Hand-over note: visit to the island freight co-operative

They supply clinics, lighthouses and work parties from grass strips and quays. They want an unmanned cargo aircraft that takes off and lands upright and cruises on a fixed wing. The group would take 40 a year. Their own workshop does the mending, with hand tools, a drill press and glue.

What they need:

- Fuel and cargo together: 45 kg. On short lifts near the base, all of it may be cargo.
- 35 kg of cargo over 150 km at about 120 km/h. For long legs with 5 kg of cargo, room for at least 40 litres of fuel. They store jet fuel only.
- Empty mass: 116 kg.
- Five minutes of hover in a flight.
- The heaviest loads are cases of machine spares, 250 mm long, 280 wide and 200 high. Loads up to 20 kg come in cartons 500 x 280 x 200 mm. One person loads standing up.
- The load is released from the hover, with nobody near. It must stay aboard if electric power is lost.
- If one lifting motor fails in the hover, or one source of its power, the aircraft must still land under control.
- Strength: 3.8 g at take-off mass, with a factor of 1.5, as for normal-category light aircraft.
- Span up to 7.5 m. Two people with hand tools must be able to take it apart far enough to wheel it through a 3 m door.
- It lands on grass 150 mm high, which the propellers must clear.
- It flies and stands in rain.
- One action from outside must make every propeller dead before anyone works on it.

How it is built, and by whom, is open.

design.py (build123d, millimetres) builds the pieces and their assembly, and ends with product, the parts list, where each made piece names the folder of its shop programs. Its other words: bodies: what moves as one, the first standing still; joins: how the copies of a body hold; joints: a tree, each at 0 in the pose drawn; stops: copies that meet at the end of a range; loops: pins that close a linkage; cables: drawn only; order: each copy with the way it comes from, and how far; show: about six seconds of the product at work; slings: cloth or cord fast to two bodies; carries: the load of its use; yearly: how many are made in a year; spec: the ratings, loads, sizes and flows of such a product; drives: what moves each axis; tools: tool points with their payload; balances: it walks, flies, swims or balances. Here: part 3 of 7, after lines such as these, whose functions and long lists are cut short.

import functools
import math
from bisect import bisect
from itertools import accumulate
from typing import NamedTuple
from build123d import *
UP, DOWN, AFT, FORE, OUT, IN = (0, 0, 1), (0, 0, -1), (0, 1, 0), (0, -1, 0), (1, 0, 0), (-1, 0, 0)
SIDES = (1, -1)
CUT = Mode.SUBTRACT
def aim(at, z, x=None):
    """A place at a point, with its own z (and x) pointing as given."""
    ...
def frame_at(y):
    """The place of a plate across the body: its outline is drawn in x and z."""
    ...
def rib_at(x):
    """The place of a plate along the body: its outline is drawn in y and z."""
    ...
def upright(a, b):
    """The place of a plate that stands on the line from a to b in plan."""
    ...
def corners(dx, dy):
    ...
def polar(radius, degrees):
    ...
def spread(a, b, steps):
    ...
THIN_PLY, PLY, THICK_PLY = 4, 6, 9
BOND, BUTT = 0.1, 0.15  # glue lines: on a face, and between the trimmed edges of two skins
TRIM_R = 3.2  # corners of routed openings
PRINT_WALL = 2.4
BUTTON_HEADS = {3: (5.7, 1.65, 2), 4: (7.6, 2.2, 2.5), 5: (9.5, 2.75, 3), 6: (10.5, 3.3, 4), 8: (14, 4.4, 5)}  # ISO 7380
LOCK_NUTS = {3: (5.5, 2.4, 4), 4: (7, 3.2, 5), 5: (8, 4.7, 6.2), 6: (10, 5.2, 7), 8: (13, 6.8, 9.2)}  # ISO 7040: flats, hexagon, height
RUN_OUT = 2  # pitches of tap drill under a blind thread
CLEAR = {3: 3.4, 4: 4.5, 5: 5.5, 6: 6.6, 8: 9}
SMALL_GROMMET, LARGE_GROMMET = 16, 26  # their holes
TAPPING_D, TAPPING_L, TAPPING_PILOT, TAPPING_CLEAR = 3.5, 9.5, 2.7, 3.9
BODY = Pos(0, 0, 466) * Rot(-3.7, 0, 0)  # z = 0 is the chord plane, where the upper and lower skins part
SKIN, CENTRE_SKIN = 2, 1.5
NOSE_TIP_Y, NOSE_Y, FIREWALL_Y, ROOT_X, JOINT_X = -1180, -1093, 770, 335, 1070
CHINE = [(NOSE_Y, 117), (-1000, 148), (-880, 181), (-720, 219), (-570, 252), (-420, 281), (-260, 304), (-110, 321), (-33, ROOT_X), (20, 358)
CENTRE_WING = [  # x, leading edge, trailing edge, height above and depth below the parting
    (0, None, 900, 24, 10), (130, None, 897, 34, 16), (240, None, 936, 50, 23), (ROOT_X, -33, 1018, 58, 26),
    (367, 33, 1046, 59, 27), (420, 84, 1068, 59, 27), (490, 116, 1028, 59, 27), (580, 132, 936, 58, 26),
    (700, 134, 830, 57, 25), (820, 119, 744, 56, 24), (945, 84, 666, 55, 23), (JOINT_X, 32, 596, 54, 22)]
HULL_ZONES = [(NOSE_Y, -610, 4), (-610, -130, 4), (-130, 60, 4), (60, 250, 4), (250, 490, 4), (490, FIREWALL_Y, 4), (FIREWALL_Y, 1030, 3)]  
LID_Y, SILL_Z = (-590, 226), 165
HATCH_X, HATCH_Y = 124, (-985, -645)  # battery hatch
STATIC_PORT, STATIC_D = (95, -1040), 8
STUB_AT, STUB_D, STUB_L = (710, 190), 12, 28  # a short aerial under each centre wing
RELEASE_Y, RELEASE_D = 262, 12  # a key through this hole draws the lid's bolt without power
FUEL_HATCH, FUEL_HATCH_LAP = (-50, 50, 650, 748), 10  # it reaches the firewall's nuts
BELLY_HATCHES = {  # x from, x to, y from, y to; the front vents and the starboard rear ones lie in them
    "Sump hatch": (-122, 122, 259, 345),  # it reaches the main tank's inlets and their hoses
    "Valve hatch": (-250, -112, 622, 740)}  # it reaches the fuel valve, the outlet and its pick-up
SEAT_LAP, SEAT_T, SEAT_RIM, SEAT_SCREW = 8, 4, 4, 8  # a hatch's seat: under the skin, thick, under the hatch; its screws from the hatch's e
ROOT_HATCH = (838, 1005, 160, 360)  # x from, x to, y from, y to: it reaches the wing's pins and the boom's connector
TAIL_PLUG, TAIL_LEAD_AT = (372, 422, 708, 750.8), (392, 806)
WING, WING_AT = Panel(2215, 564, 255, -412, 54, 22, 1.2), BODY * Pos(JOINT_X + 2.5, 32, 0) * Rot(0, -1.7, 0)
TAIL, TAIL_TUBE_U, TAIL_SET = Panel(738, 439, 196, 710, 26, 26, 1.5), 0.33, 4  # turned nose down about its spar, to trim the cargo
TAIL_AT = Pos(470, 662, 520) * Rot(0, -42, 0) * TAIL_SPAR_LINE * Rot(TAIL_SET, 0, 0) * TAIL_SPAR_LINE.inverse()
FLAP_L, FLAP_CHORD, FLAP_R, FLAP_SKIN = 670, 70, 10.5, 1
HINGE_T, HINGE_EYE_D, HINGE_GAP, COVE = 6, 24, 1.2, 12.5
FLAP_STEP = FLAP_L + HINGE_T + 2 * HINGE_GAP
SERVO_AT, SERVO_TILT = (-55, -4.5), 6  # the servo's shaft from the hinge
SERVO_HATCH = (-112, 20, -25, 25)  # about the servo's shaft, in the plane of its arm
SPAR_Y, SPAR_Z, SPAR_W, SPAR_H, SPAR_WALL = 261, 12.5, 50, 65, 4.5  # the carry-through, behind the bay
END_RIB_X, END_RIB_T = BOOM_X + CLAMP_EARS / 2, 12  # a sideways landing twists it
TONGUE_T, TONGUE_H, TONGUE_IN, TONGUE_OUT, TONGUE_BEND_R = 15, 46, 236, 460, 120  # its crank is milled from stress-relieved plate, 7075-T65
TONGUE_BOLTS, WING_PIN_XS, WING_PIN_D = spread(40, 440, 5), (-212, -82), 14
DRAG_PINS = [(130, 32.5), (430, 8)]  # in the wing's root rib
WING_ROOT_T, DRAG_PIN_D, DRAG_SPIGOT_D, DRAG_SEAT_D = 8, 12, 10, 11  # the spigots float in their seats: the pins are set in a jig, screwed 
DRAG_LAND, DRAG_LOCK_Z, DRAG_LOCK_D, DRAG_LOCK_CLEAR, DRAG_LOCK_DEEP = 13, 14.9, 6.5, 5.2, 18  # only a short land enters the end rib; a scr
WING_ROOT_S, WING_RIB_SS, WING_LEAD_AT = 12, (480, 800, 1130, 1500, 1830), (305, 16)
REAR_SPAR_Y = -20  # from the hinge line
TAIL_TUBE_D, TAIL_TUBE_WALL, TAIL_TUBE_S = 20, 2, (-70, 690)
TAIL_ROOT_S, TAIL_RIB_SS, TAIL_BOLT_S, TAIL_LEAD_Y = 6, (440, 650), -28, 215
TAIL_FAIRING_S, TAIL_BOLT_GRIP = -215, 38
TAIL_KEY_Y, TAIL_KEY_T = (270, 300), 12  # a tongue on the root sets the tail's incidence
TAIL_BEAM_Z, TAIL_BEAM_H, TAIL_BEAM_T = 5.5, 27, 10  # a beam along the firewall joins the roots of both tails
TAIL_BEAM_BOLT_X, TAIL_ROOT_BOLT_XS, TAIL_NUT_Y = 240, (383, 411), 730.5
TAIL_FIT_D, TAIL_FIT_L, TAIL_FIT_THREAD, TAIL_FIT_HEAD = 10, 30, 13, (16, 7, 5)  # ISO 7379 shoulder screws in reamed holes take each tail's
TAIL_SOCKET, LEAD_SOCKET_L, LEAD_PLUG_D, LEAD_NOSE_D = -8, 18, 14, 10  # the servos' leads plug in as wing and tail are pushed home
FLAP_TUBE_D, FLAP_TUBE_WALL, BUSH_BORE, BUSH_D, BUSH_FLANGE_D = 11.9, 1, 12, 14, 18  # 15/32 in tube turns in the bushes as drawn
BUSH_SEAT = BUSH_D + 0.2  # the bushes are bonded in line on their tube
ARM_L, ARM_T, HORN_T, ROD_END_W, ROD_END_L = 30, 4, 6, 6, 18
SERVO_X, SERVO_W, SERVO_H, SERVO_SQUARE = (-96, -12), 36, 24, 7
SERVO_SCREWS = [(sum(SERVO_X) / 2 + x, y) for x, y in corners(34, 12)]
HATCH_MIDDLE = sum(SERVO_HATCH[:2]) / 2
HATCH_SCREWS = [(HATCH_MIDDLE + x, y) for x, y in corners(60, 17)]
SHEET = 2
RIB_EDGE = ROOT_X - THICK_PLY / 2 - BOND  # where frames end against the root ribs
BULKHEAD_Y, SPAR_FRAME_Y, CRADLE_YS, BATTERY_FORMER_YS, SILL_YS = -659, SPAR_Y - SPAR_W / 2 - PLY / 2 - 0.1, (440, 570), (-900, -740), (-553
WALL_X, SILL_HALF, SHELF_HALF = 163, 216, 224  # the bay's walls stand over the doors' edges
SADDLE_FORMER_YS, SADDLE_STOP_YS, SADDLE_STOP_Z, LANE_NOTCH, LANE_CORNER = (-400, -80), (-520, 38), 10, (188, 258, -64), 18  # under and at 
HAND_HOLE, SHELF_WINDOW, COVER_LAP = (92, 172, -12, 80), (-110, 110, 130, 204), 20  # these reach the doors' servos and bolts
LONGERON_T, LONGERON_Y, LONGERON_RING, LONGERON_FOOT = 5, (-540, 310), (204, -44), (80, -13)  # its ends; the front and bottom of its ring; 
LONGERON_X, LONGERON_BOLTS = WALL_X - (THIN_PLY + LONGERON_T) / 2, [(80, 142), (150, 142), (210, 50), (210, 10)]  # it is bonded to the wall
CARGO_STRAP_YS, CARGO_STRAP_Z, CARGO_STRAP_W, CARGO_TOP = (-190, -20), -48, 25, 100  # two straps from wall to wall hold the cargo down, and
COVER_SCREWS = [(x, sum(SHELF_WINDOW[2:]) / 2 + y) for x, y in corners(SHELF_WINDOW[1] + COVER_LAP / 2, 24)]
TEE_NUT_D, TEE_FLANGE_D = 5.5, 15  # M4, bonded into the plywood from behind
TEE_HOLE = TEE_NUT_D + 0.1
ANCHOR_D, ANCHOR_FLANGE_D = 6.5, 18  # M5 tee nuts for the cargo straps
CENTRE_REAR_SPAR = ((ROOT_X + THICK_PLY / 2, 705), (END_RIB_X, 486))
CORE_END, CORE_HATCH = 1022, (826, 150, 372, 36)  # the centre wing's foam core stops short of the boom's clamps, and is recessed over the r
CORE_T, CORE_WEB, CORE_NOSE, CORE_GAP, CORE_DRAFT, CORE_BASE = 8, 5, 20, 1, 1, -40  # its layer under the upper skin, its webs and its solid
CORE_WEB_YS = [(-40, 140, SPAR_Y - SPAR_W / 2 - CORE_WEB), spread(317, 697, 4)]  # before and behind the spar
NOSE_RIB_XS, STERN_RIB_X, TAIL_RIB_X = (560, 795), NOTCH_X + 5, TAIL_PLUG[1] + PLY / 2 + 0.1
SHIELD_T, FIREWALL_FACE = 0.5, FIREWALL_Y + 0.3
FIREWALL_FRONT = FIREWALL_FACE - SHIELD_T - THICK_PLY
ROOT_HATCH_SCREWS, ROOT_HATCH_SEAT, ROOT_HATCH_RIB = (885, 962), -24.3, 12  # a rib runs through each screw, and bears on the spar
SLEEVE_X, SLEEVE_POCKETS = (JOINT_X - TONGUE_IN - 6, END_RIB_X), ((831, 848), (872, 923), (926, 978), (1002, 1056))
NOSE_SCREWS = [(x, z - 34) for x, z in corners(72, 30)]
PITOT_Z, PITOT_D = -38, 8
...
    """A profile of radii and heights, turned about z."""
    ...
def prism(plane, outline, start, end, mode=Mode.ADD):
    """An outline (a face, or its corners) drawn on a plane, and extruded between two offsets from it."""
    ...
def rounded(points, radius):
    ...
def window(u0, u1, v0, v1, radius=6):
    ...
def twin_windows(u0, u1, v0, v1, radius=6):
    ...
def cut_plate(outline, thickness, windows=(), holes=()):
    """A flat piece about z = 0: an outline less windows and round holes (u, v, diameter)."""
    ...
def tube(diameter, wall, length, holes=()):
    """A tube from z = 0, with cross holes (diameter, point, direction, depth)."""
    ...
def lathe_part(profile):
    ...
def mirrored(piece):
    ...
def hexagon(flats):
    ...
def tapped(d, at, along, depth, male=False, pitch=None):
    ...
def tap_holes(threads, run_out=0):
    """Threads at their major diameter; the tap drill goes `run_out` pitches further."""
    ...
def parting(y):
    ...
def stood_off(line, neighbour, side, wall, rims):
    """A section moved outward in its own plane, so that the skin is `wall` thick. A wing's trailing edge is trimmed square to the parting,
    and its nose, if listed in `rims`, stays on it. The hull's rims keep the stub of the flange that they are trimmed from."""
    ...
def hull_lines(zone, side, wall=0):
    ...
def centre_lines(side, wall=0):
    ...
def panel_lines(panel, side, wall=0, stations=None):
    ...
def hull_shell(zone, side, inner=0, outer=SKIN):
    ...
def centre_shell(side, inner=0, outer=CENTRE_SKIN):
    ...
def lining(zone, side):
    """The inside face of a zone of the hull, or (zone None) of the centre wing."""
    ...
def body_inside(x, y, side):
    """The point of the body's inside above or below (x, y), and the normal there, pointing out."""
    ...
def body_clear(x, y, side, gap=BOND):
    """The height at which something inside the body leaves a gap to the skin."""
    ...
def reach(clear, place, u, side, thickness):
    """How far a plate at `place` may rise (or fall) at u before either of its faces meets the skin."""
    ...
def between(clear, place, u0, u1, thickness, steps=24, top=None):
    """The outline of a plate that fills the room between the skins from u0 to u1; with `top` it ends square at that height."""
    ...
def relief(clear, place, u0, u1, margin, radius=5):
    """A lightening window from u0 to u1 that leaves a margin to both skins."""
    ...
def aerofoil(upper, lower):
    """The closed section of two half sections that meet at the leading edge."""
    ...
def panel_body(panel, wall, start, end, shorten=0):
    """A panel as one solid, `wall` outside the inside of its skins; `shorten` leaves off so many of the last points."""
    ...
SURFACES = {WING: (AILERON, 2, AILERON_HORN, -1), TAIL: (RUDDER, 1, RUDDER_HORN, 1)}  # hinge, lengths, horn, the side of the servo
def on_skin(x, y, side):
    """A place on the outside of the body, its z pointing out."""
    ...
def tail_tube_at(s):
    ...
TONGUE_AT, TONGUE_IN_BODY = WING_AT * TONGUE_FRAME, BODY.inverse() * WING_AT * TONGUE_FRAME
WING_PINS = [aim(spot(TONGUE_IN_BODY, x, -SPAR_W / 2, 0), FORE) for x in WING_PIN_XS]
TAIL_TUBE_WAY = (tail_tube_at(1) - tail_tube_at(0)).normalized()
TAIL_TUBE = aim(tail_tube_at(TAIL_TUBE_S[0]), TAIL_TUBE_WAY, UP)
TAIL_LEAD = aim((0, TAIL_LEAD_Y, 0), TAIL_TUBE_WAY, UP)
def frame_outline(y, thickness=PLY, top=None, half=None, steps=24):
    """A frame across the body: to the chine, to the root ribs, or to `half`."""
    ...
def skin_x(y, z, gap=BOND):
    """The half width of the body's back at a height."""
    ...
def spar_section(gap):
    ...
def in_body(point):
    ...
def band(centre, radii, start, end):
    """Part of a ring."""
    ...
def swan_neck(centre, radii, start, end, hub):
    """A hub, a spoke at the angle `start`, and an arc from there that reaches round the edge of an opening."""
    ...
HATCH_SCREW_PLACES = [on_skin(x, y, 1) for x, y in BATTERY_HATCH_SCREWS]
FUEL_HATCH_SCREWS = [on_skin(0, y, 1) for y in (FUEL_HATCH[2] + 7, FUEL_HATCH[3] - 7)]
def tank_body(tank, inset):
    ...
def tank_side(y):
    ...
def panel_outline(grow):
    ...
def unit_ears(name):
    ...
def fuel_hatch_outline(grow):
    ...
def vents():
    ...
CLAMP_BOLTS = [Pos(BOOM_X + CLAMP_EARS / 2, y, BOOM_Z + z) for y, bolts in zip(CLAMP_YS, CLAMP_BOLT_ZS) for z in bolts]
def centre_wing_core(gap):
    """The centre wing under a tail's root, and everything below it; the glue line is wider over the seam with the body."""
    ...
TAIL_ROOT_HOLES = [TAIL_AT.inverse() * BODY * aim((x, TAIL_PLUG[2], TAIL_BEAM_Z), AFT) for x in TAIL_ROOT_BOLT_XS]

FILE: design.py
@functools.cache
def make_port_tail_root():
    body, bolt = TAIL_AT.inverse() * BODY, tail_tube_at(TAIL_BOLT_S)
    x0, x1, y0, y1 = TAIL_PLUG
    with BuildPart() as plug:  # solid from the wing's inside up to the spar's socket
        block(x0, x1, y0, y1, 20, 80, radius=4, at=body)
        add(panel_body(TAIL, TAIL.skin - 1, TAIL_FAIRING_S, -2), mode=Mode.INTERSECT)
    with BuildPart() as part:
        add(panel_body(TAIL, TAIL.skin, TAIL_FAIRING_S, -0.5))
        for first, last in ((3, 6), (8, 13)):  # hollow before and behind the spar's socket
            ends = [[p for side in SIDES for p in panel_lines(TAIL, side, TAIL.skin - PRINT_WALL, [s])[0][first:last + 1][::side]] for s in (TAIL_FAIRING_S - 1, -4.5)]
            add(Solid.make_loft([Wire.make_polygon(points) for points in ends], ruled=True), mode=CUT)
        add(body * centre_wing_core(0.18), mode=CUT)
        add(plug.part)
        block(x0, x1, y0, y1, body_clear(x0, y1, -1) + 3, body_clear(x0, y1, 1) + 4, radius=4, at=body)
        for x in TAIL_ROOT_BOLT_XS:  # each bolt's nut slides up a slot
            seat, flats = body * aim((x, TAIL_NUT_Y, TAIL_BEAM_Z), FORE, UP), LOCK_NUTS[8][0] + 0.3
            prism(Plane(seat), [*hexagon(flats)[:2], (-40, flats / 2), (-40, -flats / 2), hexagon(flats)[-1]], 0, LOCK_NUTS[8][2] + 0.4, CUT)
        for mouth in TAIL_ROOT_HOLES:
            bore(TAIL_FIT_D, mouth.position, way(mouth, UP), y1 - y0)
        peg(SMALL_GROMMET + 6, spot(TAIL_LEAD, 0, 0, TAIL_SOCKET - LEAD_SOCKET_L), TAIL_TUBE_WAY, 36)
        block(-0.5, 50, 0, TAIL.root, -50, 50, CUT)
        key = [(-1, TAIL_KEY_T / 2), (TAIL_ROOT_S + 1.5, TAIL_KEY_T / 2), (TAIL_ROOT_S + PLY / 2, TAIL_KEY_T / 2 - 1.5)]
        prism(Plane.XZ, [*key, *((s, -z) for s, z in key[::-1])], *(-y for y in TAIL_KEY_Y))
        bore(TAIL_TUBE_D + 0.25, TAIL_TUBE.position, TAIL_TUBE_WAY, 200)
        bore(SMALL_GROMMET, spot(TAIL_LEAD, 0, 0, TAIL_SOCKET - LEAD_SOCKET_L - 1), TAIL_TUBE_WAY, 60)
        bore(CLEAR[5], bolt)
        bore(10, bolt + Vector(0, 0, TAIL_BOLT_GRIP / 2), UP, 30)
        prism(Plane(bolt), hexagon(LOCK_NUTS[5][0] + 0.3), -TAIL_BOLT_GRIP / 2, -50, CUT)
    return part.part


def make_starboard_tail_root():
    return mirrored(make_port_tail_root())


def make_tail_root_bolt():
    (across_head, high, key), shoulder, tip = TAIL_FIT_HEAD, TAIL_FIT_D / 2 - 0.015, -TAIL_FIT_L - TAIL_FIT_THREAD
    with BuildPart() as part:
        turned([
            (0, tip), (3.4, tip), (4, tip + 0.6), (4, -TAIL_FIT_L), (shoulder - 0.4, -TAIL_FIT_L), (shoulder, 0.4 - TAIL_FIT_L),
            (shoulder, 0), (across_head / 2, 0), (across_head / 2, high), (0, high)])
        prism(Plane.XY, hexagon(key), high - 4, high, CUT)
    return part.part


def tail_beam_holes():
    return [*(hole for hole in firewall_holes() if hole[1] < BEARER_BOLTS[0][1]), *((hand * x, TAIL_BEAM_Z, TAIL_FIT_D) for hand in SIDES for x in TAIL_ROOT_BOLT_XS)]


def make_tail_beam():
    """It deepens in the middle, round the ways through the firewall and the bolts of the fin's angles."""
    low, high = TAIL_BEAM_Z - TAIL_BEAM_H / 2, TAIL_BEAM_Z + TAIL_BEAM_H / 2
    half = [(45, low - 10), (70, low), (TAIL_PLUG[1], low), (TAIL_PLUG[1], high), (170, high), (125, high + 8), (100, high + 23)]
    return cut_plate(rounded([*half, *((-x, z) for x, z in half[::-1])], 3), TAIL_BEAM_T, [window(-18, 18, -6, 32), *twin_windows(42, 68, 2, 32)], tail_beam_holes())


def teardrop(radius, point, end):
    """A round nose about the hinge, with flanks that run to a point on the chord and are cut off at `end`."""
    touch = polar(radius, math.degrees(math.acos(radius / point)))
    tail = touch[1] * (point - end) / (point - touch[0])
    flanks = Wire.make_polygon([touch, (end, tail), (end, -tail), (touch[0], -touch[1])], close=False)
    return Face(Wire([Edge.make_three_point_arc(touch, (-radius, 0), (touch[0], -touch[1])), *flanks.edges()]))


def make_flap_skin():
    inner = FLAP_R - FLAP_SKIN
    with BuildPart() as part:
        with BuildSketch(Plane.YZ):
            add(teardrop(FLAP_R, FLAP_CHORD * FLAP_R / inner, FLAP_CHORD))
            add(teardrop(inner, FLAP_CHORD, FLAP_CHORD - 0.01), mode=CUT)
            add(window(-2 * FLAP_R, 2 * FLAP_CHORD, -2 * FLAP_R, BUTT / 2, 0), mode=CUT)
            add(window(FLAP_CHORD - 0.1, 2 * FLAP_CHORD, -FLAP_R, FLAP_R, 0), mode=CUT)
        extrude(amount=FLAP_L / 2, both=True)
    return part.part


def make_flap_rib():
    inner = FLAP_R - FLAP_SKIN
    return cut_plate(teardrop(inner - 0.1, FLAP_CHORD * (inner - 0.1) / inner, 50), PLY, holes=[(0, 0, FLAP_TUBE_D + 0.15)])


def flap_tube_length(lengths):
    return lengths * FLAP_STEP + HINGE_T


def make_aileron_tube():
    return tube(FLAP_TUBE_D, FLAP_TUBE_WALL, flap_tube_length(2))


def make_ruddervator_tube():
    return tube(FLAP_TUBE_D, FLAP_TUBE_WALL, flap_tube_length(1))


def make_hinge_bracket():
    foot = REAR_SPAR_Y + PLY / 2 + 0.1
    with BuildPart() as part:
        prism(Plane.YZ, teardrop(FLAP_R, FLAP_CHORD * FLAP_R / (FLAP_R - FLAP_SKIN), FLAP_CHORD), -HINGE_T / 2, HINGE_T / 2)
        peg(HINGE_EYE_D, (-HINGE_T / 2, 0, 0), OUT, HINGE_T)
        block(-HINGE_T / 2, HINGE_T / 2, foot, 0, -7, 7)
        block(-16, 16, foot, foot + 3.5, -7, 7)
        bore(BUSH_SEAT, (0, 0, 0), OUT)
    return part.part


def make_bush():
    inside, outside = BUSH_BORE / 2 + 0.03, BUSH_D / 2
    return lathe_part([(inside, -HINGE_T), (outside - 0.3, -HINGE_T), (outside, 0.6 - HINGE_T), (outside, 0), (BUSH_FLANGE_D / 2, 0), (BUSH_FLANGE_D / 2, 1), (inside, 1)])


def make_horn():
    slope = math.asin((FLAP_R - FLAP_SKIN) / FLAP_CHORD)

    def flank(y, off=0.1):
        return y, y * math.tan(slope) - (FLAP_R + off) / math.cos(slope)

    with BuildPart() as part:
        with BuildSketch(Plane.YZ):
            Polygon(flank(2), (-2, -16), (-5, -ARM_L), (4, -ARM_L - 3), flank(34, 2), flank(34), align=None)
            with Locations((0, -ARM_L)):
                Circle(5.5)
        extrude(amount=HORN_T / 2, both=True)
        prism(Plane.YZ, [flank(2), flank(2, 2), flank(40, 2), flank(40)], -12, 12)
        bore(4, (0, 0, -ARM_L), OUT)
    return part.part


def make_insert():
    return lathe_part([(1.5, -HORN_T), (2, -HORN_T), (2, 0), (1.5, 0)])


SERVO_THREADS = [tapped(3, (x, y, -SERVO_H / 2), UP, 7) for x, y in SERVO_SCREWS]
OUTPUT_THREADS = [tapped(3, (ARM_T / 2 - 0.2, 0, 0), IN, 8)]


def make_servo_case():
    with BuildPart() as part:
        prism(Plane.YZ, window(-SERVO_W / 2, SERVO_W / 2, -SERVO_H / 2, SERVO_H / 2, 2), *SERVO_X)
        bore(10.1, (SERVO_X[1], 0, 0), IN, 14.2)
        tap_holes(SERVO_THREADS)
    return part.part


def make_servo_output():
    half = SERVO_SQUARE / 2
    with BuildPart() as part:
        peg(10, (SERVO_X[1] - 14, 0, 0), OUT, 14 - SERVO_X[1] - ARM_T / 2)
        block(-ARM_T / 2, ARM_T / 2 - 0.2, -half, half, -half, half)
        tap_holes(OUTPUT_THREADS)
    return part.part


def make_servo_arm():
    with BuildSketch() as outline:
        Circle(9)
        Polygon((-5, -ARM_L), (5, -ARM_L), (6, 0), (-6, 0), align=None)
        with Locations((0, -ARM_L)):
            Circle(5)
    half = SERVO_SQUARE / 2 + 0.05
    return cut_plate(outline.face(), ARM_T, [window(-half, half, -half, half, 0)], [(0, -ARM_L, 3)])


def make_servo_hatch():
    holes = [*((x, y, CLEAR[3]) for x, y in SERVO_SCREWS), *((x, y, TAPPING_CLEAR) for x, y in HATCH_SCREWS)]
    return cut_plate(window(*SERVO_HATCH, TRIM_R), SHEET, [window(-ARM_T, ARM_T, -18, 15, 2)], holes)


def make_servo_frame():
    half, floor = SERVO_HATCH[1] - HATCH_MIDDLE, -SERVO_H / 2
    hinge = (Pos(0, *SERVO_AT) * Rot(SERVO_TILT, 0, 0)).inverse()
    with BuildPart() as part:
        block(-half, half, -23, 24, floor, floor + 7)
        block(12 - half, half - 12, -30, 21, floor, 0, CUT)
        block(-half, half, 21, 40, floor + 3, 4)
        block(-2 * half, 2 * half, REAR_SPAR_Y - PLY / 2 - 0.1, 0, -30, 30, CUT, at=hinge)
        for x, y in HATCH_SCREWS:
            bore(TAPPING_PILOT, (x - HATCH_MIDDLE, y, 0))
    return part.part


ROD_END_THREADS = [tapped(3, (0, 0, ROD_END_L), DOWN, 11)]


def make_rod_end():
    with BuildPart() as part:
        peg(10, (-ROD_END_W / 2, 0, 0), OUT, ROD_END_W)
        peg(5.6, (0, 0, 0), UP, ROD_END_L)
        bore(4.05, (0, 0, 0), OUT)
        tap_holes(ROD_END_THREADS)
    return part.part


def make_pushrod():
    return lathe_part([(0, -35), (1.5, -35), (1.5, 0), (0, 0)])


def plain_nut(d):
    flats, high, _ = LOCK_NUTS[d]
    with BuildPart() as part:
        prism(Plane.XY, hexagon(flats), 0, high)
        bore(d, (0, 0, 0))
    return part.part


def make_shoulder_screw():
    with BuildPart() as part:
        turned([(0, -ARM_T), (1.5, -ARM_T), (1.5, 0), (2, 0), (2, ROD_END_W + 0.2), (3.5, ROD_END_W + 0.2), (3.5, ROD_END_W + 3), (0, ROD_END_W + 3)])
        prism(Plane.XY, hexagon(2), ROD_END_W + 1.5, ROD_END_W + 3, CUT)
    return part.part


def on_surfaces(places, about="x"):
    """Places given in each surface's hinge frame (from its number of lengths and its horn): port aileron, port ruddervator, then starboard."""
    return both(*(at * SURFACES[panel][0] * place for panel, at in ((WING, WING_AT), (TAIL, TAIL_AT)) for place in places(*SURFACES[panel][1:3])), about=about)


def at_servos(*places, about="x"):
    return on_surfaces(lambda _, horn: [Pos(horn, *SERVO_AT) * Rot(SERVO_TILT, 0, 0) * place for place in places], about)


def at_horns(*places, about="x"):
    return on_surfaces(lambda _, horn: [Pos(horn, 0, 0) * place for place in places], about)


def hinge_x(k):
    return k * FLAP_STEP - HINGE_GAP - HINGE_T / 2


ARM_PIN, HORN_PIN = Vector(ARM_T / 2, SERVO_AT[0], SERVO_AT[1] - ARM_L), Vector(ARM_T / 2, 0, -ARM_L)
ROD_WAY, ROD_SIDE = (HORN_PIN - ARM_PIN).normalized(), Vector(ROD_END_W / 2 + 0.1, 0, 0)
DOOR_SERVO = BODY * aim((DOOR_HINGE[0], DOOR_SERVO_Y, DOOR_HINGE[1]), DOWN, FORE)
DOOR_BUSHES = both(*(BODY * aim((DOOR_HINGE[0], y + hand * PLY / 2, DOOR_HINGE[1]), (0, hand, 0)) for y, hand in zip(SILL_YS, SIDES)))


def make_nose_cap():
    upper, lower = (hull_lines(0, side, SKIN)[0] for side in SIDES)
    rim, middle = upper[::2] + lower[-3:0:-2], parting(NOSE_Y)

    def section(a, inset, step=1):
        t, f = math.sin(a), math.cos(a) * (1 - 0.17 * math.sin(a))
        y, z = NOSE_Y - 0.1 + (NOSE_TIP_Y - NOSE_Y + 1.5 * inset) * t, middle + (PITOT_Z - middle) * t
        return [Vector(p.X * f * (1 - inset / 119), y, z + (p.Z - middle) * f * (1 - inset / 73)) for p in rim[::step]]

    with BuildPart() as part:
        add(Solid.make_loft([Wire([Edge.make_spline(section(a, 0), periodic=True)]) for a in spread(0, math.radians(84), 7)]))
        add(Solid.make_loft([Wire.make_polygon(section(a, 3, 2)) for a in spread(math.radians(7), math.radians(77), 5)], ruled=True), mode=CUT)
        prism(Plane.XZ, window(-56, 56, middle - 42, middle + 42, 16), -NOSE_Y - 1, 14 - NOSE_Y, CUT)
        bore(PITOT_D + 0.2, (0, NOSE_TIP_Y, PITOT_Z), AFT)
        for x, z in NOSE_SCREWS:
            bore(TAPPING_PILOT, (x, NOSE_Y, z), FORE, 12)
    return part.part


def make_pitot():
    return lathe_part([(0, -52), (11, -52), (11, -16), (PITOT_D / 2, -16), (PITOT_D / 2, 10), (2.5, 14), (1.2, 14), (1.2, 0), (0, 0)])


def make_static_port():
    return lathe_part([(0.6, -9), (2.5, -9), (2.5, -4), (STATIC_D / 2, -4), (STATIC_D / 2, 0), (6, 0), (5.5, 0.8), (0.6, 0.8)])


def make_nose_frame():
    z = parting(NOSE_Y)
    return cut_plate(frame_outline(NOSE_Y + PLY / 2), PLY, [window(-56, 56, z - 42, z + 42, 16)], [(x, z, TAPPING_CLEAR) for x, z in NOSE_SCREWS])


def make_battery_hatch():
    with BuildPart() as part:
        add(hull_shell(0, 1))
        block(-HATCH_X, HATCH_X, *HATCH_Y, 0, 400, Mode.INTERSECT)
        for place in HATCH_SCREW_PLACES:
            bore(TAPPING_CLEAR, spot(place, 0, 0, 2), way(place, DOWN), 6)
    return part.part


def hatch_seat(k):
    with BuildPart() as part:
        add(hull_shell(0, 1, -HATCH_SEAT_T, -BOND))
        block(STRIP_LAP + BOND - HATCH_X, HATCH_X - STRIP_LAP - BOND, *HATCH_SEATS[k], 0, 400, Mode.INTERSECT)
        for place in HATCH_SCREW_PLACES[2 * k:2 * k + 2]:
            bore(TAPPING_PILOT, place.position, way(place, DOWN), 12)
    return part.part


def make_front_hatch_seat():
    return hatch_seat(0)


def make_rear_hatch_seat():
    return hatch_seat(1)


def fuel_hatch_shell(inner, outer, grow):
    add(hull_shell(len(HULL_ZONES) - 2, 1, inner, outer))
    prism(Plane.XY, fuel_hatch_outline(grow), 0, 400, Mode.INTERSECT)


def make_fuel_hatch():
    with BuildPart() as part:
        fuel_hatch_shell(0, SKIN, 0)
        for place in FUEL_HATCH_SCREWS:
            bore(TAPPING_CLEAR, spot(place, 0, 0, 2), way(place, DOWN), 6)
    return part.part


def make_fuel_hatch_seat():
    x0, x1, y0, y1 = FUEL_HATCH
    with BuildPart() as part:
        fuel_hatch_shell(-8, -BOND, FUEL_HATCH_LAP)
        prism(Plane.XY, window(x0 + 3, x1 - 3, y0 + 13, y1 - 13, 10), 0, 400, CUT)
        for place in FUEL_HATCH_SCREWS:
            bore(TAPPING_PILOT, place.position, way(place, DOWN), 14)
    return part.part


def belly_screws(name):
    x0, x1, y0, y1 = BELLY_HATCHES[name]
    return [on_skin(x, y, -1) for x in (x0 + SEAT_SCREW, x1 - SEAT_SCREW) for y in (y0 + SEAT_SCREW, y1 - SEAT_SCREW)]


def belly_shell(name, inner, outer, grow):
    x0, x1, y0, y1 = BELLY_HATCHES[name]
    add(hull_shell(next(k for k, zone in enumerate(HULL_ZONES) if y1 <= zone[1]), -1, inner, outer))
    prism(Plane.XY, window(x0 - grow, x1 + grow, y0 - grow, y1 + grow, TRIM_R + grow), -400, 0, Mode.INTERSECT)


def make_belly_hatch(name):
    with BuildPart() as part:
        belly_shell(name, 0, SKIN, 0)
        vents()
        for place in belly_screws(name):
            bore(TAPPING_CLEAR, spot(place, 0, 0, 2), way(place, DOWN), 6)
    return part.part


def make_belly_seat(name):
    x0, x1, y0, y1 = BELLY_HATCHES[name]
    with BuildSketch() as way_in:
        add(window(x0 + SEAT_RIM, x1 - SEAT_RIM, y0 + SEAT_RIM, y1 - SEAT_RIM, 0))
        with Locations(*((x, y) for x in (x0, x1) for y in (y0, y1))):
            RectangleRounded(4 * SEAT_SCREW, 4 * SEAT_SCREW, SEAT_SCREW, mode=CUT)
    with BuildPart() as part:
        belly_shell(name, -SEAT_T, -BOND, SEAT_LAP)
        prism(Plane.XY, way_in.face(), -400, 0, CUT)
        for place in belly_screws(name):
            peg(10, spot(place, 0, 0, -SKIN - 2), way(place, DOWN), 8)
            bore(TAPPING_PILOT, place.position, way(place, DOWN), 14)
    return part.part


FUSE_BOLTS = [(hand * FUSE_XS[0], FUSE_ZS[0]) for hand in SIDES]  # over the contactors, a nut takes the place of the post
BAR_POSTS = [*((hand * x, z) for hand in SIDES for z in FUSE_ZS for x in FUSE_XS if (hand * x, z) not in FUSE_BOLTS), *((hand * BAR_POST_X, MINUS_Z) for hand in SIDES)]
BULKHEAD_NUTS = [*((hand * (CONTACTOR_AT[0] + x), CONTACTOR_AT[1]) for hand in SIDES for x in unit_ears("Contactor")), *POWER_EARS]


def make_bulkhead():
    holes = [(0, NOSE_LEADS_Z, 12), (*SWITCH_WAY, 22), *((x, z, CLEAR[6]) for x, z in BAR_POSTS), *((x, z, TEE_HOLE) for x, z in BULKHEAD_NUTS), *((x, z, INLET_D) for x, z in INLETS)]
    return cut_plate(frame_outline(BULKHEAD_Y), PLY, twin_windows(SIDE_NOTCH_X - 24, 260, -32, 18, 5), holes)


def make_battery_former(number):
    return cut_plate(frame_outline(BATTERY_FORMER_YS[number - 1], top=PACK_Z[0] - SHEET - 0.1, half=PACK_X[1], steps=8), PLY)


SPOKE_W = DOOR_NECK_R[1] - DOOR_NECK_R[0] - 0.2
OPEN_STOP = Pos(*DOOR_HINGE) * Rot(0, 0, DOOR_SPOKE + DOOR_SWING) * Pos(OPEN_STOP_R, (SPOKE_W + STOP_D) / 2 + 0.02)
DOOR_STOPS = [(hand * x, z) for hand in SIDES for x, z in ((SHUT_STOP_X, DOOR_FOOT_Z + STOP_D / 2 + 0.02), tuple(OPEN_STOP.position)[:2])]
STOP_THREADS = [tapped(5, (0, 0, 0), UP, 12)]


def sill(k, top, notches=()):
    holes = [hole for hand in SIDES for hole in ((hand * DOOR_HINGE[0], DOOR_HINGE[1], BUSH_SEAT), *bolt_holes(hand * DOOR_BOLT_X, DOOR_HINGE[1]))]
    return cut_plate(frame_outline(SILL_YS[k], top=top, half=SILL_HALF, steps=14), PLY, notches, [*holes, *((x, z, CLEAR[5]) for x, z in DOOR_STOPS)])


def make_door_stop():
    with BuildPart() as part:
        peg(STOP_D, (0, 0, 0), UP, STOP_L)
        tap_holes(STOP_THREADS)
    return part.part


def bolt_holes(x, z):
    return [(x, z, BOLT_D + 0.4), *((x + hand * BOLT_SCREW_X, z, CLEAR[3]) for hand in SIDES)]


def make_front_sill():
    """The power cover slides off through a notch."""
    x0, x1, low = POWER_COVER[:3]
    return sill(0, SHELF_Z + PLY, [window(x0 - 4, x1 + 4, low - 2, 0, 2)])


def make_rear_sill():
    return sill(1, SHELF_Z - 0.1)


DOOR_SERVO_SCREWS = [(hand * (DOOR_HINGE[0] + y), DOOR_SERVO_Y - x) for hand in SIDES for x, y in SERVO_SCREWS]
SHELF_HOLES = [*((x, y, CLEAR[3]) for x, y in DOOR_SERVO_SCREWS), *((x, y, TEE_HOLE) for x, y in COVER_SCREWS), *((hand * DOOR_HINGE[0], DOOR_PIN_Y, 5) for hand in SIDES)]


def longeron_slots(start, end):
    return twin_windows(LONGERON_X - LONGERON_T / 2 - 0.2, LONGERON_X + LONGERON_T / 2 + 0.2, start, end, 0)


def make_bay_shelf():
    outline = window(-SHELF_HALF, SHELF_HALF, SILL_YS[1] - PLY / 2, SPAR_FRAME_Y - PLY / 2 - 0.1, 3)
    return cut_plate(outline, PLY, [window(*SHELF_WINDOW, 12), window(204, 240, 188, 212), *longeron_slots(LONGERON_RING[0] - 5, 300)], SHELF_HOLES)


def make_shelf_cover():
    x0, x1, y0, y1 = SHELF_WINDOW
    return cut_plate(window(x0 - COVER_LAP, x1 + COVER_LAP, y0 - COVER_LAP / 2, y1 + COVER_LAP / 2, 8), THIN_PLY, holes=[(x, y, CLEAR[4]) for x, y in COVER_SCREWS])


TEE_THREADS = [tapped(4, (0, 0, 1), DOWN, PLY + 0.8)]


def make_tee_nut():
    return lathe_part([(2, 0.2 - PLY), (TEE_NUT_D / 2, 0.2 - PLY), (TEE_NUT_D / 2, 0), (TEE_FLANGE_D / 2, 0), (TEE_FLANGE_D / 2, 1), (2, 1)])


def make_spar_frame():
    cable_ways = [rounded([(hand * x, z) for x, z in ((186, 46), (272, 46), (230, 120), (186, 120))], 8) for hand in SIDES]
    holes = [*bolt_holes(0, LID_BOLT_Z), *((x, z, TEE_HOLE) for x, z in PANEL_SCREWS), *((x, z, 5) for x, z in PANEL_EARS)]
    holes += [(hand * x, z, diameter) for hand in SIDES for x, z, diameter in ((*VENT_WAY, 12), (DRAIN_WAY[0] - 4, DRAIN_WAY[1], 24))]
    return cut_plate(frame_outline(SPAR_FRAME_Y, steps=72), PLY, [panel_outline(-PANEL_LAP), *cable_ways, *longeron_slots(LONGERON_RING[1] - 0.2, DECK_Z)], holes)


def tank_section(y, gap):
    """The main tank's outline at the front face of a cradle."""
    front = y - PLY / 2
    return frame_at(front).inverse() * tank_body(MAIN_TANK, -gap).intersect(Plane.XZ.offset(-front)).faces()[0]


def make_tank_cradle(number):
    y = CRADLE_YS[number - 1]
    side = tank_side(y - PLY / 2)
    above = window(-side - 40, side + 40, CRADLE_TOP, 400, 0)
    ways = [window(*sorted((hand * (side + 26), hand * 312)), 0, 22) for hand in SIDES]
    return cut_plate(frame_outline(y, steps=140), PLY, [tank_section(y, CRADLE_GAP), above, *ways])


def make_cradle_pad(number):
    y = CRADLE_YS[number - 1]
    return cut_plate(tank_section(y, CRADLE_GAP - BOND), PLY, [tank_section(y, BOND), window(-ROOT_X, ROOT_X, CRADLE_TOP, 400, 0)])


def firewall_outline(thickness, y):
    """The back is narrow here, so the outline follows the skin's own section."""
    halves = []
    for side in SIDES:
        face = lining(len(HULL_ZONES) - 2, side)
        v = solve(lambda v: face.position_at(0.5, v).Y - y - thickness / 2)
        end = solve(lambda u: face.position_at(u, v).X - RIB_EDGE)
        points = [face.position_at(u, v) for u in spread(1 - end, end, 128)]
        points = stood_off(points, [p + Vector(AFT) for p in points], side, -1.5 * BOND, ())
        halves.append([(p.X, p.Z if side > 0 else max(p.Z, body_clear(abs(p.X), y - thickness / 2, side))) for p in points])
    return Face(closed(*halves))


def firewall_holes():
    bolts = [*((ANGLE_BOLT_X, z) for z in FIN_BOLTS), *BEARER_BOLTS, (TAIL_BEAM_BOLT_X, TAIL_BEAM_Z)]
    ways = [(ENGINE_LEADS_X, ENGINE_LEADS_Z, LARGE_GROMMET), (*PUMP_AT, VALVE_STEM_D + 0.4), *((hand * TAIL_LEAD_X, TAIL_BEAM_Z, TAIL_LEAD_HOLE) for hand in SIDES)]
    return [*((hand * x, z, CLEAR[6]) for hand in SIDES for x, z in bolts), *ways]


def make_firewall():
    holes = [*firewall_holes(), *((PUMP_AT[0] + x, PUMP_AT[1], TAPPING_PILOT) for x in unit_ears("Fuel pump"))]
    return cut_plate(firewall_outline(THICK_PLY, FIREWALL_FACE - SHIELD_T - THICK_PLY / 2), THICK_PLY, holes=holes)


def make_fire_shield():
    holes = [*firewall_holes(), *((PUMP_AT[0] + x, PUMP_AT[1], TAPPING_CLEAR) for x in unit_ears("Fuel pump"))]
    return cut_plate(firewall_outline(SHIELD_T, FIREWALL_FACE - SHIELD_T - 0.3), SHIELD_T, holes=holes)


def make_bay_wall():
    sill_top, outline = SHELF_Z + PLY + BOND, between(body_clear, rib_at(WALL_X), BULKHEAD_Y + PLY / 2 + BOND, SPAR_FRAME_Y - PLY / 2 - BOND, THIN_PLY, 32)
    slots = [(SILL_YS[0] - PLY / 2 - BOND, SILL_YS[0] + PLY / 2 + BOND, sill_top), (SILL_YS[1] - PLY / 2 - BOND, 400, sill_top), *((y - 5, y + 5, 14) for y in DOOR_ARM_YS)]
    windows = [window(-700, 400, DECK_Z - BOND, 400, 0), window(*HAND_HOLE, 14), *(window(*limits, 8) for limits in WALL_WAYS), *(window(y0, y1, -200, top, 0) for y0, y1, top in slots)]
    holes = [(*BOLT_LEAD_AT, 20), *((y, z, CLEAR[5]) for y, z in LONGERON_BOLTS), *((y, CARGO_STRAP_Z, ANCHOR_D + 0.1) for y in CARGO_STRAP_YS)]
    return cut_plate(outline, THIN_PLY, windows, holes)

def make_longeron():
    """A strap that turns down behind the frame into a ring round the carry-through; a foot on the shelf takes the push of the belly."""
    (front, back), (ring_y, ring_z), (foot_y, foot_z) = LONGERON_Y, LONGERON_RING, LONGERON_FOOT
    (_, way_y, way_low, way_high), top, shelf = WALL_WAYS[-1], DECK_Z - 2 * BOND, SHELF_Z + PLY + 2 * BOND
    outline = [
        (front, top - 12), (100, way_high + 2), (way_y + 2, way_high + 2), (way_y + 2, way_low - 2), (190, 76), (190, foot_z), (foot_y, foot_z), (foot_y, shelf),
        (ring_y, shelf), (ring_y, ring_z), (back, ring_z), (back, 55), (250, top), (front, top)]
    reliefs = [(SPAR_Y + y, SPAR_Z + z, LONGERON_T) for y, z in corners(SPAR_W / 2 - 0.5, SPAR_H / 2 - 0.5)]
    return cut_plate(rounded(outline, 5), LONGERON_T, [spar_section(0.15)], [*reliefs, *((y, z, CLEAR[5]) for y, z in LONGERON_BOLTS)])


ANCHOR_THREADS = [tapped(5, (0, 0, 1), DOWN, THIN_PLY + 0.8)]


def make_strap_anchor():
    return lathe_part([(2.5, 0.2 - THIN_PLY), (ANCHOR_D / 2, 0.2 - THIN_PLY), (ANCHOR_D / 2, 0), (ANCHOR_FLANGE_D / 2, 0), (ANCHOR_FLANGE_D / 2, 1), (2.5, 1)])


def make_cargo_strap():
    half, foot = WALL_X - THIN_PLY / 2, CARGO_STRAP_Z - CARGO_STRAP_W / 2
    with BuildPart() as part:
        with BuildSketch(Plane.XZ):
            add(window(-half, half, foot - 50, CARGO_TOP, 12))
            add(window(STRAP_T - half, half - STRAP_T, foot - 50, CARGO_TOP - STRAP_T, 12 - STRAP_T), mode=CUT)
            add(window(-WALL_X, WALL_X, foot - 100, foot, 0), mode=CUT)
        extrude(amount=CARGO_STRAP_W / 2, both=True)
        block(-22, 22, -17, 17, CARGO_TOP - STRAP_T, CARGO_TOP + 12, radius=4)
        bore(CLEAR[5], (0, 0, CARGO_STRAP_Z), OUT)
    return part.part


BEHIND_WALL = WALL_X + THIN_PLY / 2 + BOND


def make_saddle_former(number):
    y, top = SADDLE_FORMER_YS[number - 1], SADDLE_ZS[0] - SADDLE_TANK.radius - BOND
    end = min(solve(lambda x: body_clear(x, y - PLY / 2, -1) - top + 6, WALL_X, curve(CHINE, y - PLY / 2, 1) - 1), 300)
    inner, outer, low = LANE_NOTCH
    notch = [(inner, 20), (inner, low), (outer - LANE_CORNER, low), (outer, low + LANE_CORNER), (outer, 20)]
    return cut_plate(between(body_clear, frame_at(y), BEHIND_WALL, end, PLY, 12, top), PLY, [rounded(notch, 8)])


def make_saddle_stop(number):
    y = SADDLE_STOP_YS[number - 1]
    outline = between(body_clear, frame_at(y), BEHIND_WALL, min(curve(CHINE, y - PLY / 2, 1) - 3, RIB_EDGE), PLY, 24)
    ends = [window(0, 400, -200, SADDLE_STOP_Z, 0), window(0, 400, DECK_Z - BOND, 400, 0)]
    return cut_plate(outline, PLY, ends, [(*SADDLE_VENT, 22)] if number == 2 else [])


def make_root_rib():
    place = rib_at(ROOT_X)
    reliefs = [relief(body_clear, place, u0, u1, margin) for u0, u1, margin in ((70, 210, 12), (340, 420, 12), (460, 550, 12), (590, 690, 11))]
    ways = [window(SPAR_Y + SPAR_W / 2 + 3, LANE_END, *LANE_Z, 2), window(TAIL_LEAD_AT[1] - 22, TAIL_LEAD_AT[1] + 12, -4, 20)]
    ways.append(window(FIREWALL_FRONT - TAIL_BEAM_T - BOND, FIREWALL_FRONT + BOND, TAIL_BEAM_Z - TAIL_BEAM_H / 2 - BOND, 100, 0))
    return cut_plate(between(body_clear, place, -12, 960, THICK_PLY, 40), THICK_PLY, [spar_section(0.15), *reliefs, *ways])


def make_centre_rear_spar():
    place, length = upright(*CENTRE_REAR_SPAR), math.dist(*CENTRE_REAR_SPAR)
    starts = (115, 245, 361, 491, 610)  # the ribs meet the webs between these windows
    return cut_plate(between(body_clear, place, 1.2, length - 1.2, PLY, 24), PLY, [relief(body_clear, place, u, u + 100, 12) for u in starts])


def make_nose_rib(number):
    x = NOSE_RIB_XS[number - 1]
    lead, place = curve(CENTRE_WING[3:], x, 1), rib_at(x)
    return cut_plate(between(body_clear, place, lead + 6, SPAR_Y - SPAR_W / 2 - 0.1, PLY, 12), PLY, [relief(body_clear, place, lead + 36, SPAR_Y - SPAR_W / 2 - 14, 12)])


def make_mid_rib(number):
    (x0, y0), (x1, y1) = CENTRE_REAR_SPAR
    x, slope, start = NOSE_RIB_XS[number - 1], (y1 - y0) / (x1 - x0), SPAR_Y + SPAR_W / 2 + BOND
    place, end = rib_at(x), y0 + slope * (x + PLY / 2 - x0) - PLY / 2 * math.hypot(1, slope) - BOND
    windows = [window(start - 10, LANE_END, *LANE_Z, 4), relief(body_clear, place, LANE_END + 20, 420, 12), relief(body_clear, place, 440, end - 20, 12)]
    return cut_plate(between(body_clear, place, start, end, PLY, 12), PLY, windows)


@functools.cache
@functools.cache
def centre_inside():
    halves = (centre_lines(side, -2 * BOND) for side in SIDES)
    return Solid.make_loft([aerofoil(a[:-1], [a[0], *b[1:-1]]) for a, b in zip(*halves)])


def core_recess(outline, top=80, gap=0):
    """A recess in the centre wing's core, with draft from below; at its top it stands `gap` clear of the outline."""
    face = Pos(0, 0, CORE_BASE) * outline
    grow = gap and gap + (top - CORE_BASE) * math.tan(math.radians(CORE_DRAFT))
    return Solid.extrude_taper(Face(face.outer_wire().offset_2d(grow)) if grow else face, (0, 0, top - CORE_BASE), CORE_DRAFT)


@functools.cache
def core_recesses():
    """All that the lower half of the core's mould forms: its ends, the ways of ribs, spar and leads, and the pockets between its webs."""
    (x0, y0), (x1, y1) = CENTRE_REAR_SPAR
    (hatch_x, *hatch_ys, hatch_top), (stub_x, stub_y), front, back = CORE_HATCH, STUB_AT, SPAR_Y - SPAR_W / 2, SPAR_Y + SPAR_W / 2

    def behind_spar(x, ahead):
        return x, y0 + (y1 - y0) * (x - x0) / (x1 - x0) - PLY / 2 - ahead

    ways = [window(0, x0, -200, 1200, 0), window(CORE_END, 1200, -200, 1200, 0), rounded([behind_spar(0, 0), behind_spar(1200, 0), (1200, 1200), (0, 1200)], 0)]
    ways += [window(x - PLY / 2, x + PLY / 2, *ys, 0) for x in NOSE_RIB_XS for ys in ((-200, front), (back, 1200))]
    recesses = [core_recess(way_, gap=CORE_GAP) for way_ in ways]
    recesses += [
        core_recess(window(0, 1200, front, LANE_END, 0), SPAR_Z + SPAR_H / 2 + BOND, CORE_GAP), core_recess(window(hatch_x, 1200, *hatch_ys, 0), hatch_top + BOND, CORE_GAP),
        core_recess(window(0, stub_x + 10, stub_y - 8, stub_y + 8, 0), 14, CORE_GAP)]
    ends = [ROOT_X, *NOSE_RIB_XS, CORE_END + PLY / 2]
    for start, end in zip(ends, ends[1:]):
        xs = spread(start + THICK_PLY + CORE_WEB, end - PLY - CORE_WEB, 7)
        bay = rounded([*((x, curve(CENTRE_WING[3:], x, 1) + CORE_NOSE) for x in xs), *(behind_spar(x, 2 * CORE_WEB) for x in (xs[-1], xs[0]))], 0)
        for webs in CORE_WEB_YS:
            for first, last in zip(webs, webs[1:]):
                lane = bay & window(0, 1200, first + CORE_WEB / 2, last - CORE_WEB / 2, 0)
                recesses += [core_recess(face) & centre_inside().moved(Pos(0, 0, -CORE_T)) for face in (lane.faces() if lane else []) if face.area > 2000]
    return recesses


@functools.cache
def make_port_centre_core():
    """Rigid foam: a layer under the upper skin, on webs that stand on the lower, keeps both from buckling."""
    with BuildPart() as part:
        add(centre_inside())
        for recess in core_recesses():
            add(recess, mode=CUT)
    return part.part


def make_starboard_centre_core():
    return mirrored(make_port_centre_core())


def make_tail_bearer_rib():
    (x0, y0), (x1, y1) = CENTRE_REAR_SPAR
    slope = (y1 - y0) / (x1 - x0)
    start = y0 + slope * (TAIL_RIB_X - PLY / 2 - x0) + PLY / 2 * math.hypot(1, slope) + BOND
    return cut_plate(between(body_clear, rib_at(TAIL_RIB_X), start, 1000, PLY, 10), PLY)


def make_stern_rib():
    return cut_plate(between(body_clear, rib_at(STERN_RIB_X), 812, 864, PLY, 6), PLY)


SPAR_HOLES = [(hand * pin.position.X, pin.position.Z) for hand in SIDES for pin in WING_PINS]


def make_carry_through():
    with BuildPart() as part:
        with BuildSketch(Plane.YZ):
            add(spar_section(0))
            add(spar_section(-SPAR_WALL), mode=CUT)
        extrude(amount=END_RIB_X, both=True)
        for x, z in SPAR_HOLES:
            bore(WING_PIN_D + 0.02, (x, SPAR_Y, z), AFT)
        for x in ROOT_HATCH_SCREWS:
            for hand in SIDES:
                bore(3, (hand * x, SPAR_Y, SPAR_Z), DOWN, SPAR_H)
    return part.part


def make_spar_sleeve():
    centred, half = Pos(0, -SPAR_Y, 0), SPAR_H / 2 - SPAR_WALL - 0.15 - PRINT_WALL
    with BuildPart() as part:
        prism(Plane.YZ, Pos(-SPAR_Y, 0, 0) * spar_section(-SPAR_WALL - 0.15), *SLEEVE_X)
        block(-2 * TONGUE_IN, 20, -TONGUE_T / 2 - 0.25, TONGUE_T / 2 + 0.25, -TONGUE_H / 2 - 0.25, TONGUE_H / 2 + 0.25, CUT, at=centred * TONGUE_IN_BODY)
        for x0, x1 in SLEEVE_POCKETS:
            for hand in SIDES:
                block(x0, x1, hand * (TONGUE_T / 2 + 0.25 + PRINT_WALL), hand * SPAR_W, SPAR_Z - half, SPAR_Z + half, CUT)
        for pin in WING_PINS:
            bore(WING_PIN_D + 0.4, spot(centred, *pin.position), AFT)
        for x in ROOT_HATCH_SCREWS:
            bore(5, (x, 0, SPAR_Z), DOWN, SPAR_H)
    return part.part


def on_end_rib(y, z, s=-7):
    """Where a line along the wing meets the end rib."""
    return tuple(spot(BODY.inverse() * WING_AT, s, y, z))[1:]


def drag_lock(y, z):
    """The place of a drag pin's locking screw: on the upper skin, over the pin's cross hole."""
    pin = Vector(END_RIB_X + END_RIB_T / 2, *on_end_rib(y, z))
    point, normal = body_inside(round(pin.X, 3), round(pin.Y, 3), 1)
    axis, lean = Vector(0, normal.Y, normal.Z).normalized(), abs(normal.X) * BUTTON_HEADS[5][0] / 2
    return aim(pin + axis * (((point - pin).dot(normal) + CENTRE_SKIN) / axis.dot(normal) + lean), axis), pin


DRAG_LOCKS = [drag_lock(y, z) for y, z in DRAG_PINS]
END_RIB_AT = rib_at(END_RIB_X + END_RIB_T / 2)
END_RIB_HOLES = [*((*tuple(in_body(bolt.position))[1:], 8.4) for bolt in CLAMP_BOLTS), *((*on_end_rib(y, z, -3), DRAG_PIN_D + 0.3) for y, z in DRAG_PINS)]
END_RIB_THREADS = [tapped(5, spot(END_RIB_AT.inverse(), *pin), way(END_RIB_AT.inverse() * lock, DOWN), DRAG_LOCK_DEEP) for lock, pin in DRAG_LOCKS]


def make_end_rib():
    lead = curve(CENTRE_WING[3:], END_RIB_X, 1)
    holes = [*END_RIB_HOLES, (*on_end_rib(*WING_LEAD_AT), SMALL_GROMMET)]
    with BuildPart() as part:
        add(cut_plate(between(body_clear, END_RIB_AT, lead + 30, 496, END_RIB_T), END_RIB_T, [spar_section(-SPAR_WALL)], holes))
        for thread in END_RIB_THREADS:
            bore(DRAG_LOCK_CLEAR, thread["from"], Vector(thread["from"]) - Vector(thread["to"]), 30)
        tap_holes(END_RIB_THREADS, RUN_OUT)
    return part.part


@functools.cache
def make_port_root_hatch():
    with BuildPart() as part:
        add(centre_shell(-1, 0, SKIN))
        prism(Plane.XY, window(*ROOT_HATCH, TRIM_R), -100, 100, Mode.INTERSECT)
        for pin in WING_PINS:  # posts that keep the wing pins home
            x, y, z = pin.position
            floor = body_clear(x, y - 14, -1) - 1.2
            block(x - 7, x + 7, y - 19, y - 8.4, floor, z + 6, radius=2)
        for x in ROOT_HATCH_SCREWS:
            floor = body_clear(x, SPAR_Y, -1) - 1
            rib = between(body_clear, rib_at(x), ROOT_HATCH[2] + 20, ROOT_HATCH[3] - 6, ROOT_HATCH_RIB, 8, SPAR_Z - SPAR_H / 2 + 1)
            prism(Plane.YZ, Pos(0, -1) * rib, x - ROOT_HATCH_RIB / 2, x + ROOT_HATCH_RIB / 2)
            peg(18, (x, SPAR_Y, floor), UP, SPAR_Z - SPAR_H / 2 - floor)
            bore(CLEAR[3], (x, SPAR_Y, 0))
            bore(7, (x, SPAR_Y, ROOT_HATCH_SEAT), DOWN, 10)
    return part.part


def make_starboard_root_hatch():
    return mirrored(make_port_root_hatch())


def rail_outline(width, start):
    """A strip along the lid's rim."""
    edge = [(skin_x(y, SILL_Z + PLY, 0.1), y) for y in spread(start, RAIL_Y[1], 20)]
    return Face(closed(edge, [(x - width, y) for x, y in edge]))


RAIL_Y = (LID_Y[0] + STRIP_LAP + 0.2, LID_Y[1] - STRIP_LAP - 0.2)


def make_side_deck():
    inner, back = WALL_X - THIN_PLY / 2, SPAR_FRAME_Y - PLY / 2 - BOND
    edge = [(skin_x(y, DECK_Z + PLY, 0.1), y) for y in spread(RAIL_Y[0], back, 20)]
    return cut_plate(chord_closed(edge, (inner, back), (inner, -500), (edge[0][0] - 2 * RAIL_W, RAIL_Y[0])), PLY, holes=[(STRAP_X, STRAP_Y, TEE_HOLE), (-AERIALS[1][0], AERIALS[1][1], 8)])


def make_lid_rail():
    return cut_plate(rail_outline(RAIL_W, RAIL_Y[0] + 8), PLY)  # it swings clear of the front strip


def make_lid_gasket():
    return cut_plate(rail_outline(GASKET_W, RAIL_Y[0]), GASKET_T)


def lip_strip(zone, strip, lip):
    """Rubber that is bonded under a fixed skin, and whose lip presses on a cover's edge. Both are limits in x, y and z."""
    with BuildPart() as fixed:
        add(hull_shell(zone, 1, -BOND, SKIN))
        block(*lip, CUT)
    with BuildPart() as part:
        add(hull_shell(zone, 1, -STRIP_T, STRIP_PRESS))
        block(*strip, Mode.INTERSECT)
        add(fixed.part, mode=CUT)
    return part.part


def make_front_lid_strip():
    return lip_strip(1, (-ROOT_X, ROOT_X, LID_Y[0] - 14, LID_Y[0] + STRIP_LAP, DECK_Z + PLY, 400), (-ROOT_X, ROOT_X, LID_Y[0], 0, SILL_Z, 500))


def make_rear_lid_strip():
    strip = (-ROOT_X, ROOT_X, LID_Y[1] - STRIP_LAP, SPAR_FRAME_Y - PLY / 2 - BOND, DECK_Z + PLY + BOND, 400)
    return lip_strip(3, strip, (-ROOT_X, ROOT_X, 0, LID_Y[1], SILL_Z, 500))


@functools.cache
def make_port_hatch_strip():
    return lip_strip(0, (HATCH_X - STRIP_LAP, HATCH_X + 12, HATCH_Y[0] - 12, BULKHEAD_Y - PLY / 2 - BOND, 0, 400), (0, HATCH_X, *HATCH_Y, 0, 500))


def make_starboard_hatch_strip():
    return mirrored(make_port_hatch_strip())


def make_lid_strap():
    """Webbing from the deck to the lid's middle bow, which lies folded while the lid is shut."""
    floor, bow, loop = DECK_Z + PLY, LID_BOW_YS[1] - PLY / 2, 4
    upper = floor + 2 * loop
    with BuildPart() as part:
        with BuildSketch(Plane.YZ):
            add(window(STRAP_FOLD_Y, STRAP_Y + 12, floor, floor + STRAP_T, 0))
            add(band((STRAP_FOLD_Y, floor + loop), (loop - STRAP_T, loop), 90, 270))
            add(window(STRAP_FOLD_Y, bow - loop, upper - STRAP_T, upper, 0))
            add(band((bow - loop, upper - STRAP_T + loop), (loop - STRAP_T, loop), -90, 0))
            add(window(bow - STRAP_T, bow, upper - STRAP_T + loop, STRAP_Z + 8, 0))
        extrude(amount=STRAP_W / 2, both=True)
        bore(CLEAR[4], (0, STRAP_Y, floor))
        bore(CLEAR[4], (0, bow, STRAP_Z), FORE, STRAP_T)
    return part.part


def make_lid_bow(number):
    y, foot = LID_BOW_YS[number - 1], SILL_Z + PLY + 0.1
    half = min(skin_x(y + face, foot + 4) for face in (-PLY / 2, PLY / 2))
    top = [(x, reach(body_clear, frame_at(y), x, 1, PLY)) for x in spread(-half, half, 20)]
    outline = chord_closed(top, (half, foot), (-half, foot))
    if number == 1:
        return cut_plate(outline, PLY)
    rise, leg = top[10][1] - (34 if number == 2 else 58), half - 56
    arch_way = Face(Wire([Edge.make_three_point_arc((-leg, foot - 1), (0, rise), (leg, foot - 1)), Edge.make_line((-leg, foot - 1), (leg, foot - 1))]))
    return cut_plate(outline, PLY, [arch_way], [(0, LID_BOLT_Z, BOLT_D + 0.6)] if number == 3 else [(hand * STRAP_X, STRAP_Z, TEE_HOLE) for hand in SIDES])


def double_d(diameter, gap=0):
    radius = diameter / 2 + gap
    with BuildSketch() as sketch:
        Circle(radius)
        Rectangle(2 * radius, 2 * (radius - TORQUE_FLAT), mode=Mode.INTERSECT)
    return sketch.face()


def make_lid_yoke():
    back = LID_BOW_YS[0] - PLY / 2 - 0.1
    with BuildPart() as part:
        for hand in SIDES:
            prism(Plane.YZ, swan_neck(LID_HINGE, NECK_R, *NECK_ANGLES, 10), hand * NECK_X[0], hand * NECK_X[1])
        block(-NECK_X[1], NECK_X[1], back - 7, back, SILL_Z + 3, SILL_Z + 35)
        prism(Plane.YZ, Pos(*LID_HINGE) * double_d(TORQUE_SHAFT_D, BOND), -100, 100, CUT)
    return part.part


def make_lid_bracket():
    (y, z), back, inner = LID_HINGE, BULKHEAD_Y + PLY / 2 + 0.1, NECK_X[1] + 0.5
    with BuildPart() as part:
        block(-inner - TORQUE_L, inner + TORQUE_L, back, back + 5, z - 50, z)
        for hand in SIDES:
            prism(Plane.YZ, [(back, z - 50), (back + 5, z - 50), (y + 8, z - 9), (y, z + 4), (back, z)], hand * inner, hand * (inner + TORQUE_L))
            peg(TORQUE_D + 8, (hand * inner, y, z), (hand, 0, 0), TORQUE_L)
        prism(Plane.YZ, Pos(y, z) * double_d(TORQUE_D, BOND), -100, 100, CUT)
    return part.part


def make_torque_hinge_case():
    with BuildPart() as part:
        prism(Plane.XY, double_d(TORQUE_D), 0, TORQUE_L)
        bore(TORQUE_SHAFT_D + 0.04, (0, 0, 0), UP, TORQUE_L - 2)
    return part.part


def make_torque_hinge_shaft():
    with BuildPart() as part:
        prism(Plane.XY, double_d(TORQUE_SHAFT_D), NECK_X[0] - NECK_X[1] - 0.5, 0)
        chamfer(part.edges().group_by(Axis.Z)[0], 0.5)
        peg(TORQUE_SHAFT_D, (0, 0, 0), UP, TORQUE_L - 2.1)
    return part.part


BOLT_THREADS = [tapped(3, (hand * BOLT_SCREW_X, 0, 0), DOWN, 8) for hand in SIDES]


def make_bolt_case():
    wide, high, long = BOLT_CASE
    with BuildPart() as part:
        block(-wide / 2, wide / 2, -high / 2, high / 2, -long, 0, radius=3)
        bore(BOLT_D + 0.1, (0, 0, 0), DOWN, 22 + BOLT_STROKE)
        prism(Plane((0, high / 2, SPAR_FRAME_Y + PLY / 2 - RELEASE_Y), z_dir=FORE), hexagon(4), 0, 4, CUT)  # the override's key
        tap_holes(BOLT_THREADS)
    return part.part


def make_bolt_pin():
    return lathe_part([(0, -22), (BOLT_D / 2, -22), (BOLT_D / 2, BOLT_OUT - 2), (BOLT_D / 2 - 1.5, BOLT_OUT), (0, BOLT_OUT)])


def make_door_arm(number):
    y, (x, z) = DOOR_ARM_YS[number - 1], DOOR_HINGE
    with BuildSketch() as outline:
        add(between(body_clear, frame_at(y), 8, x - 60, DOOR_ARM_T, 6, DOOR_FOOT_Z))
        with Locations(DOOR_HINGE):
            Circle(DOOR_NECK_R[0] + 0.5, mode=CUT)
        add(swan_neck(DOOR_HINGE, DOOR_NECK_R, DOOR_SPOKE, 208, 14))
        with Locations((DOOR_BOLT_X, (z + DOOR_FOOT_Z) / 2)):  # the eye for the bolt
            SlotCenterToCenter(z - DOOR_FOOT_Z, 22, rotation=90)
    hexagon_hole = rounded([(x + u, z + v) for u, v in hexagon(DOOR_HEX + 0.15)], 0)
    mortise = window(STIFFENER_X - STIFFENER_T / 2 - 2 * BOND, STIFFENER_X + STIFFENER_T / 2 + 2 * BOND, TENON_Z[0] - BOND, TENON_Z[1] + BOND, 0)
    return cut_plate(outline.face(), DOOR_ARM_T, [hexagon_hole, mortise], [(DOOR_BOLT_X, z, BOLT_D + 0.6)])
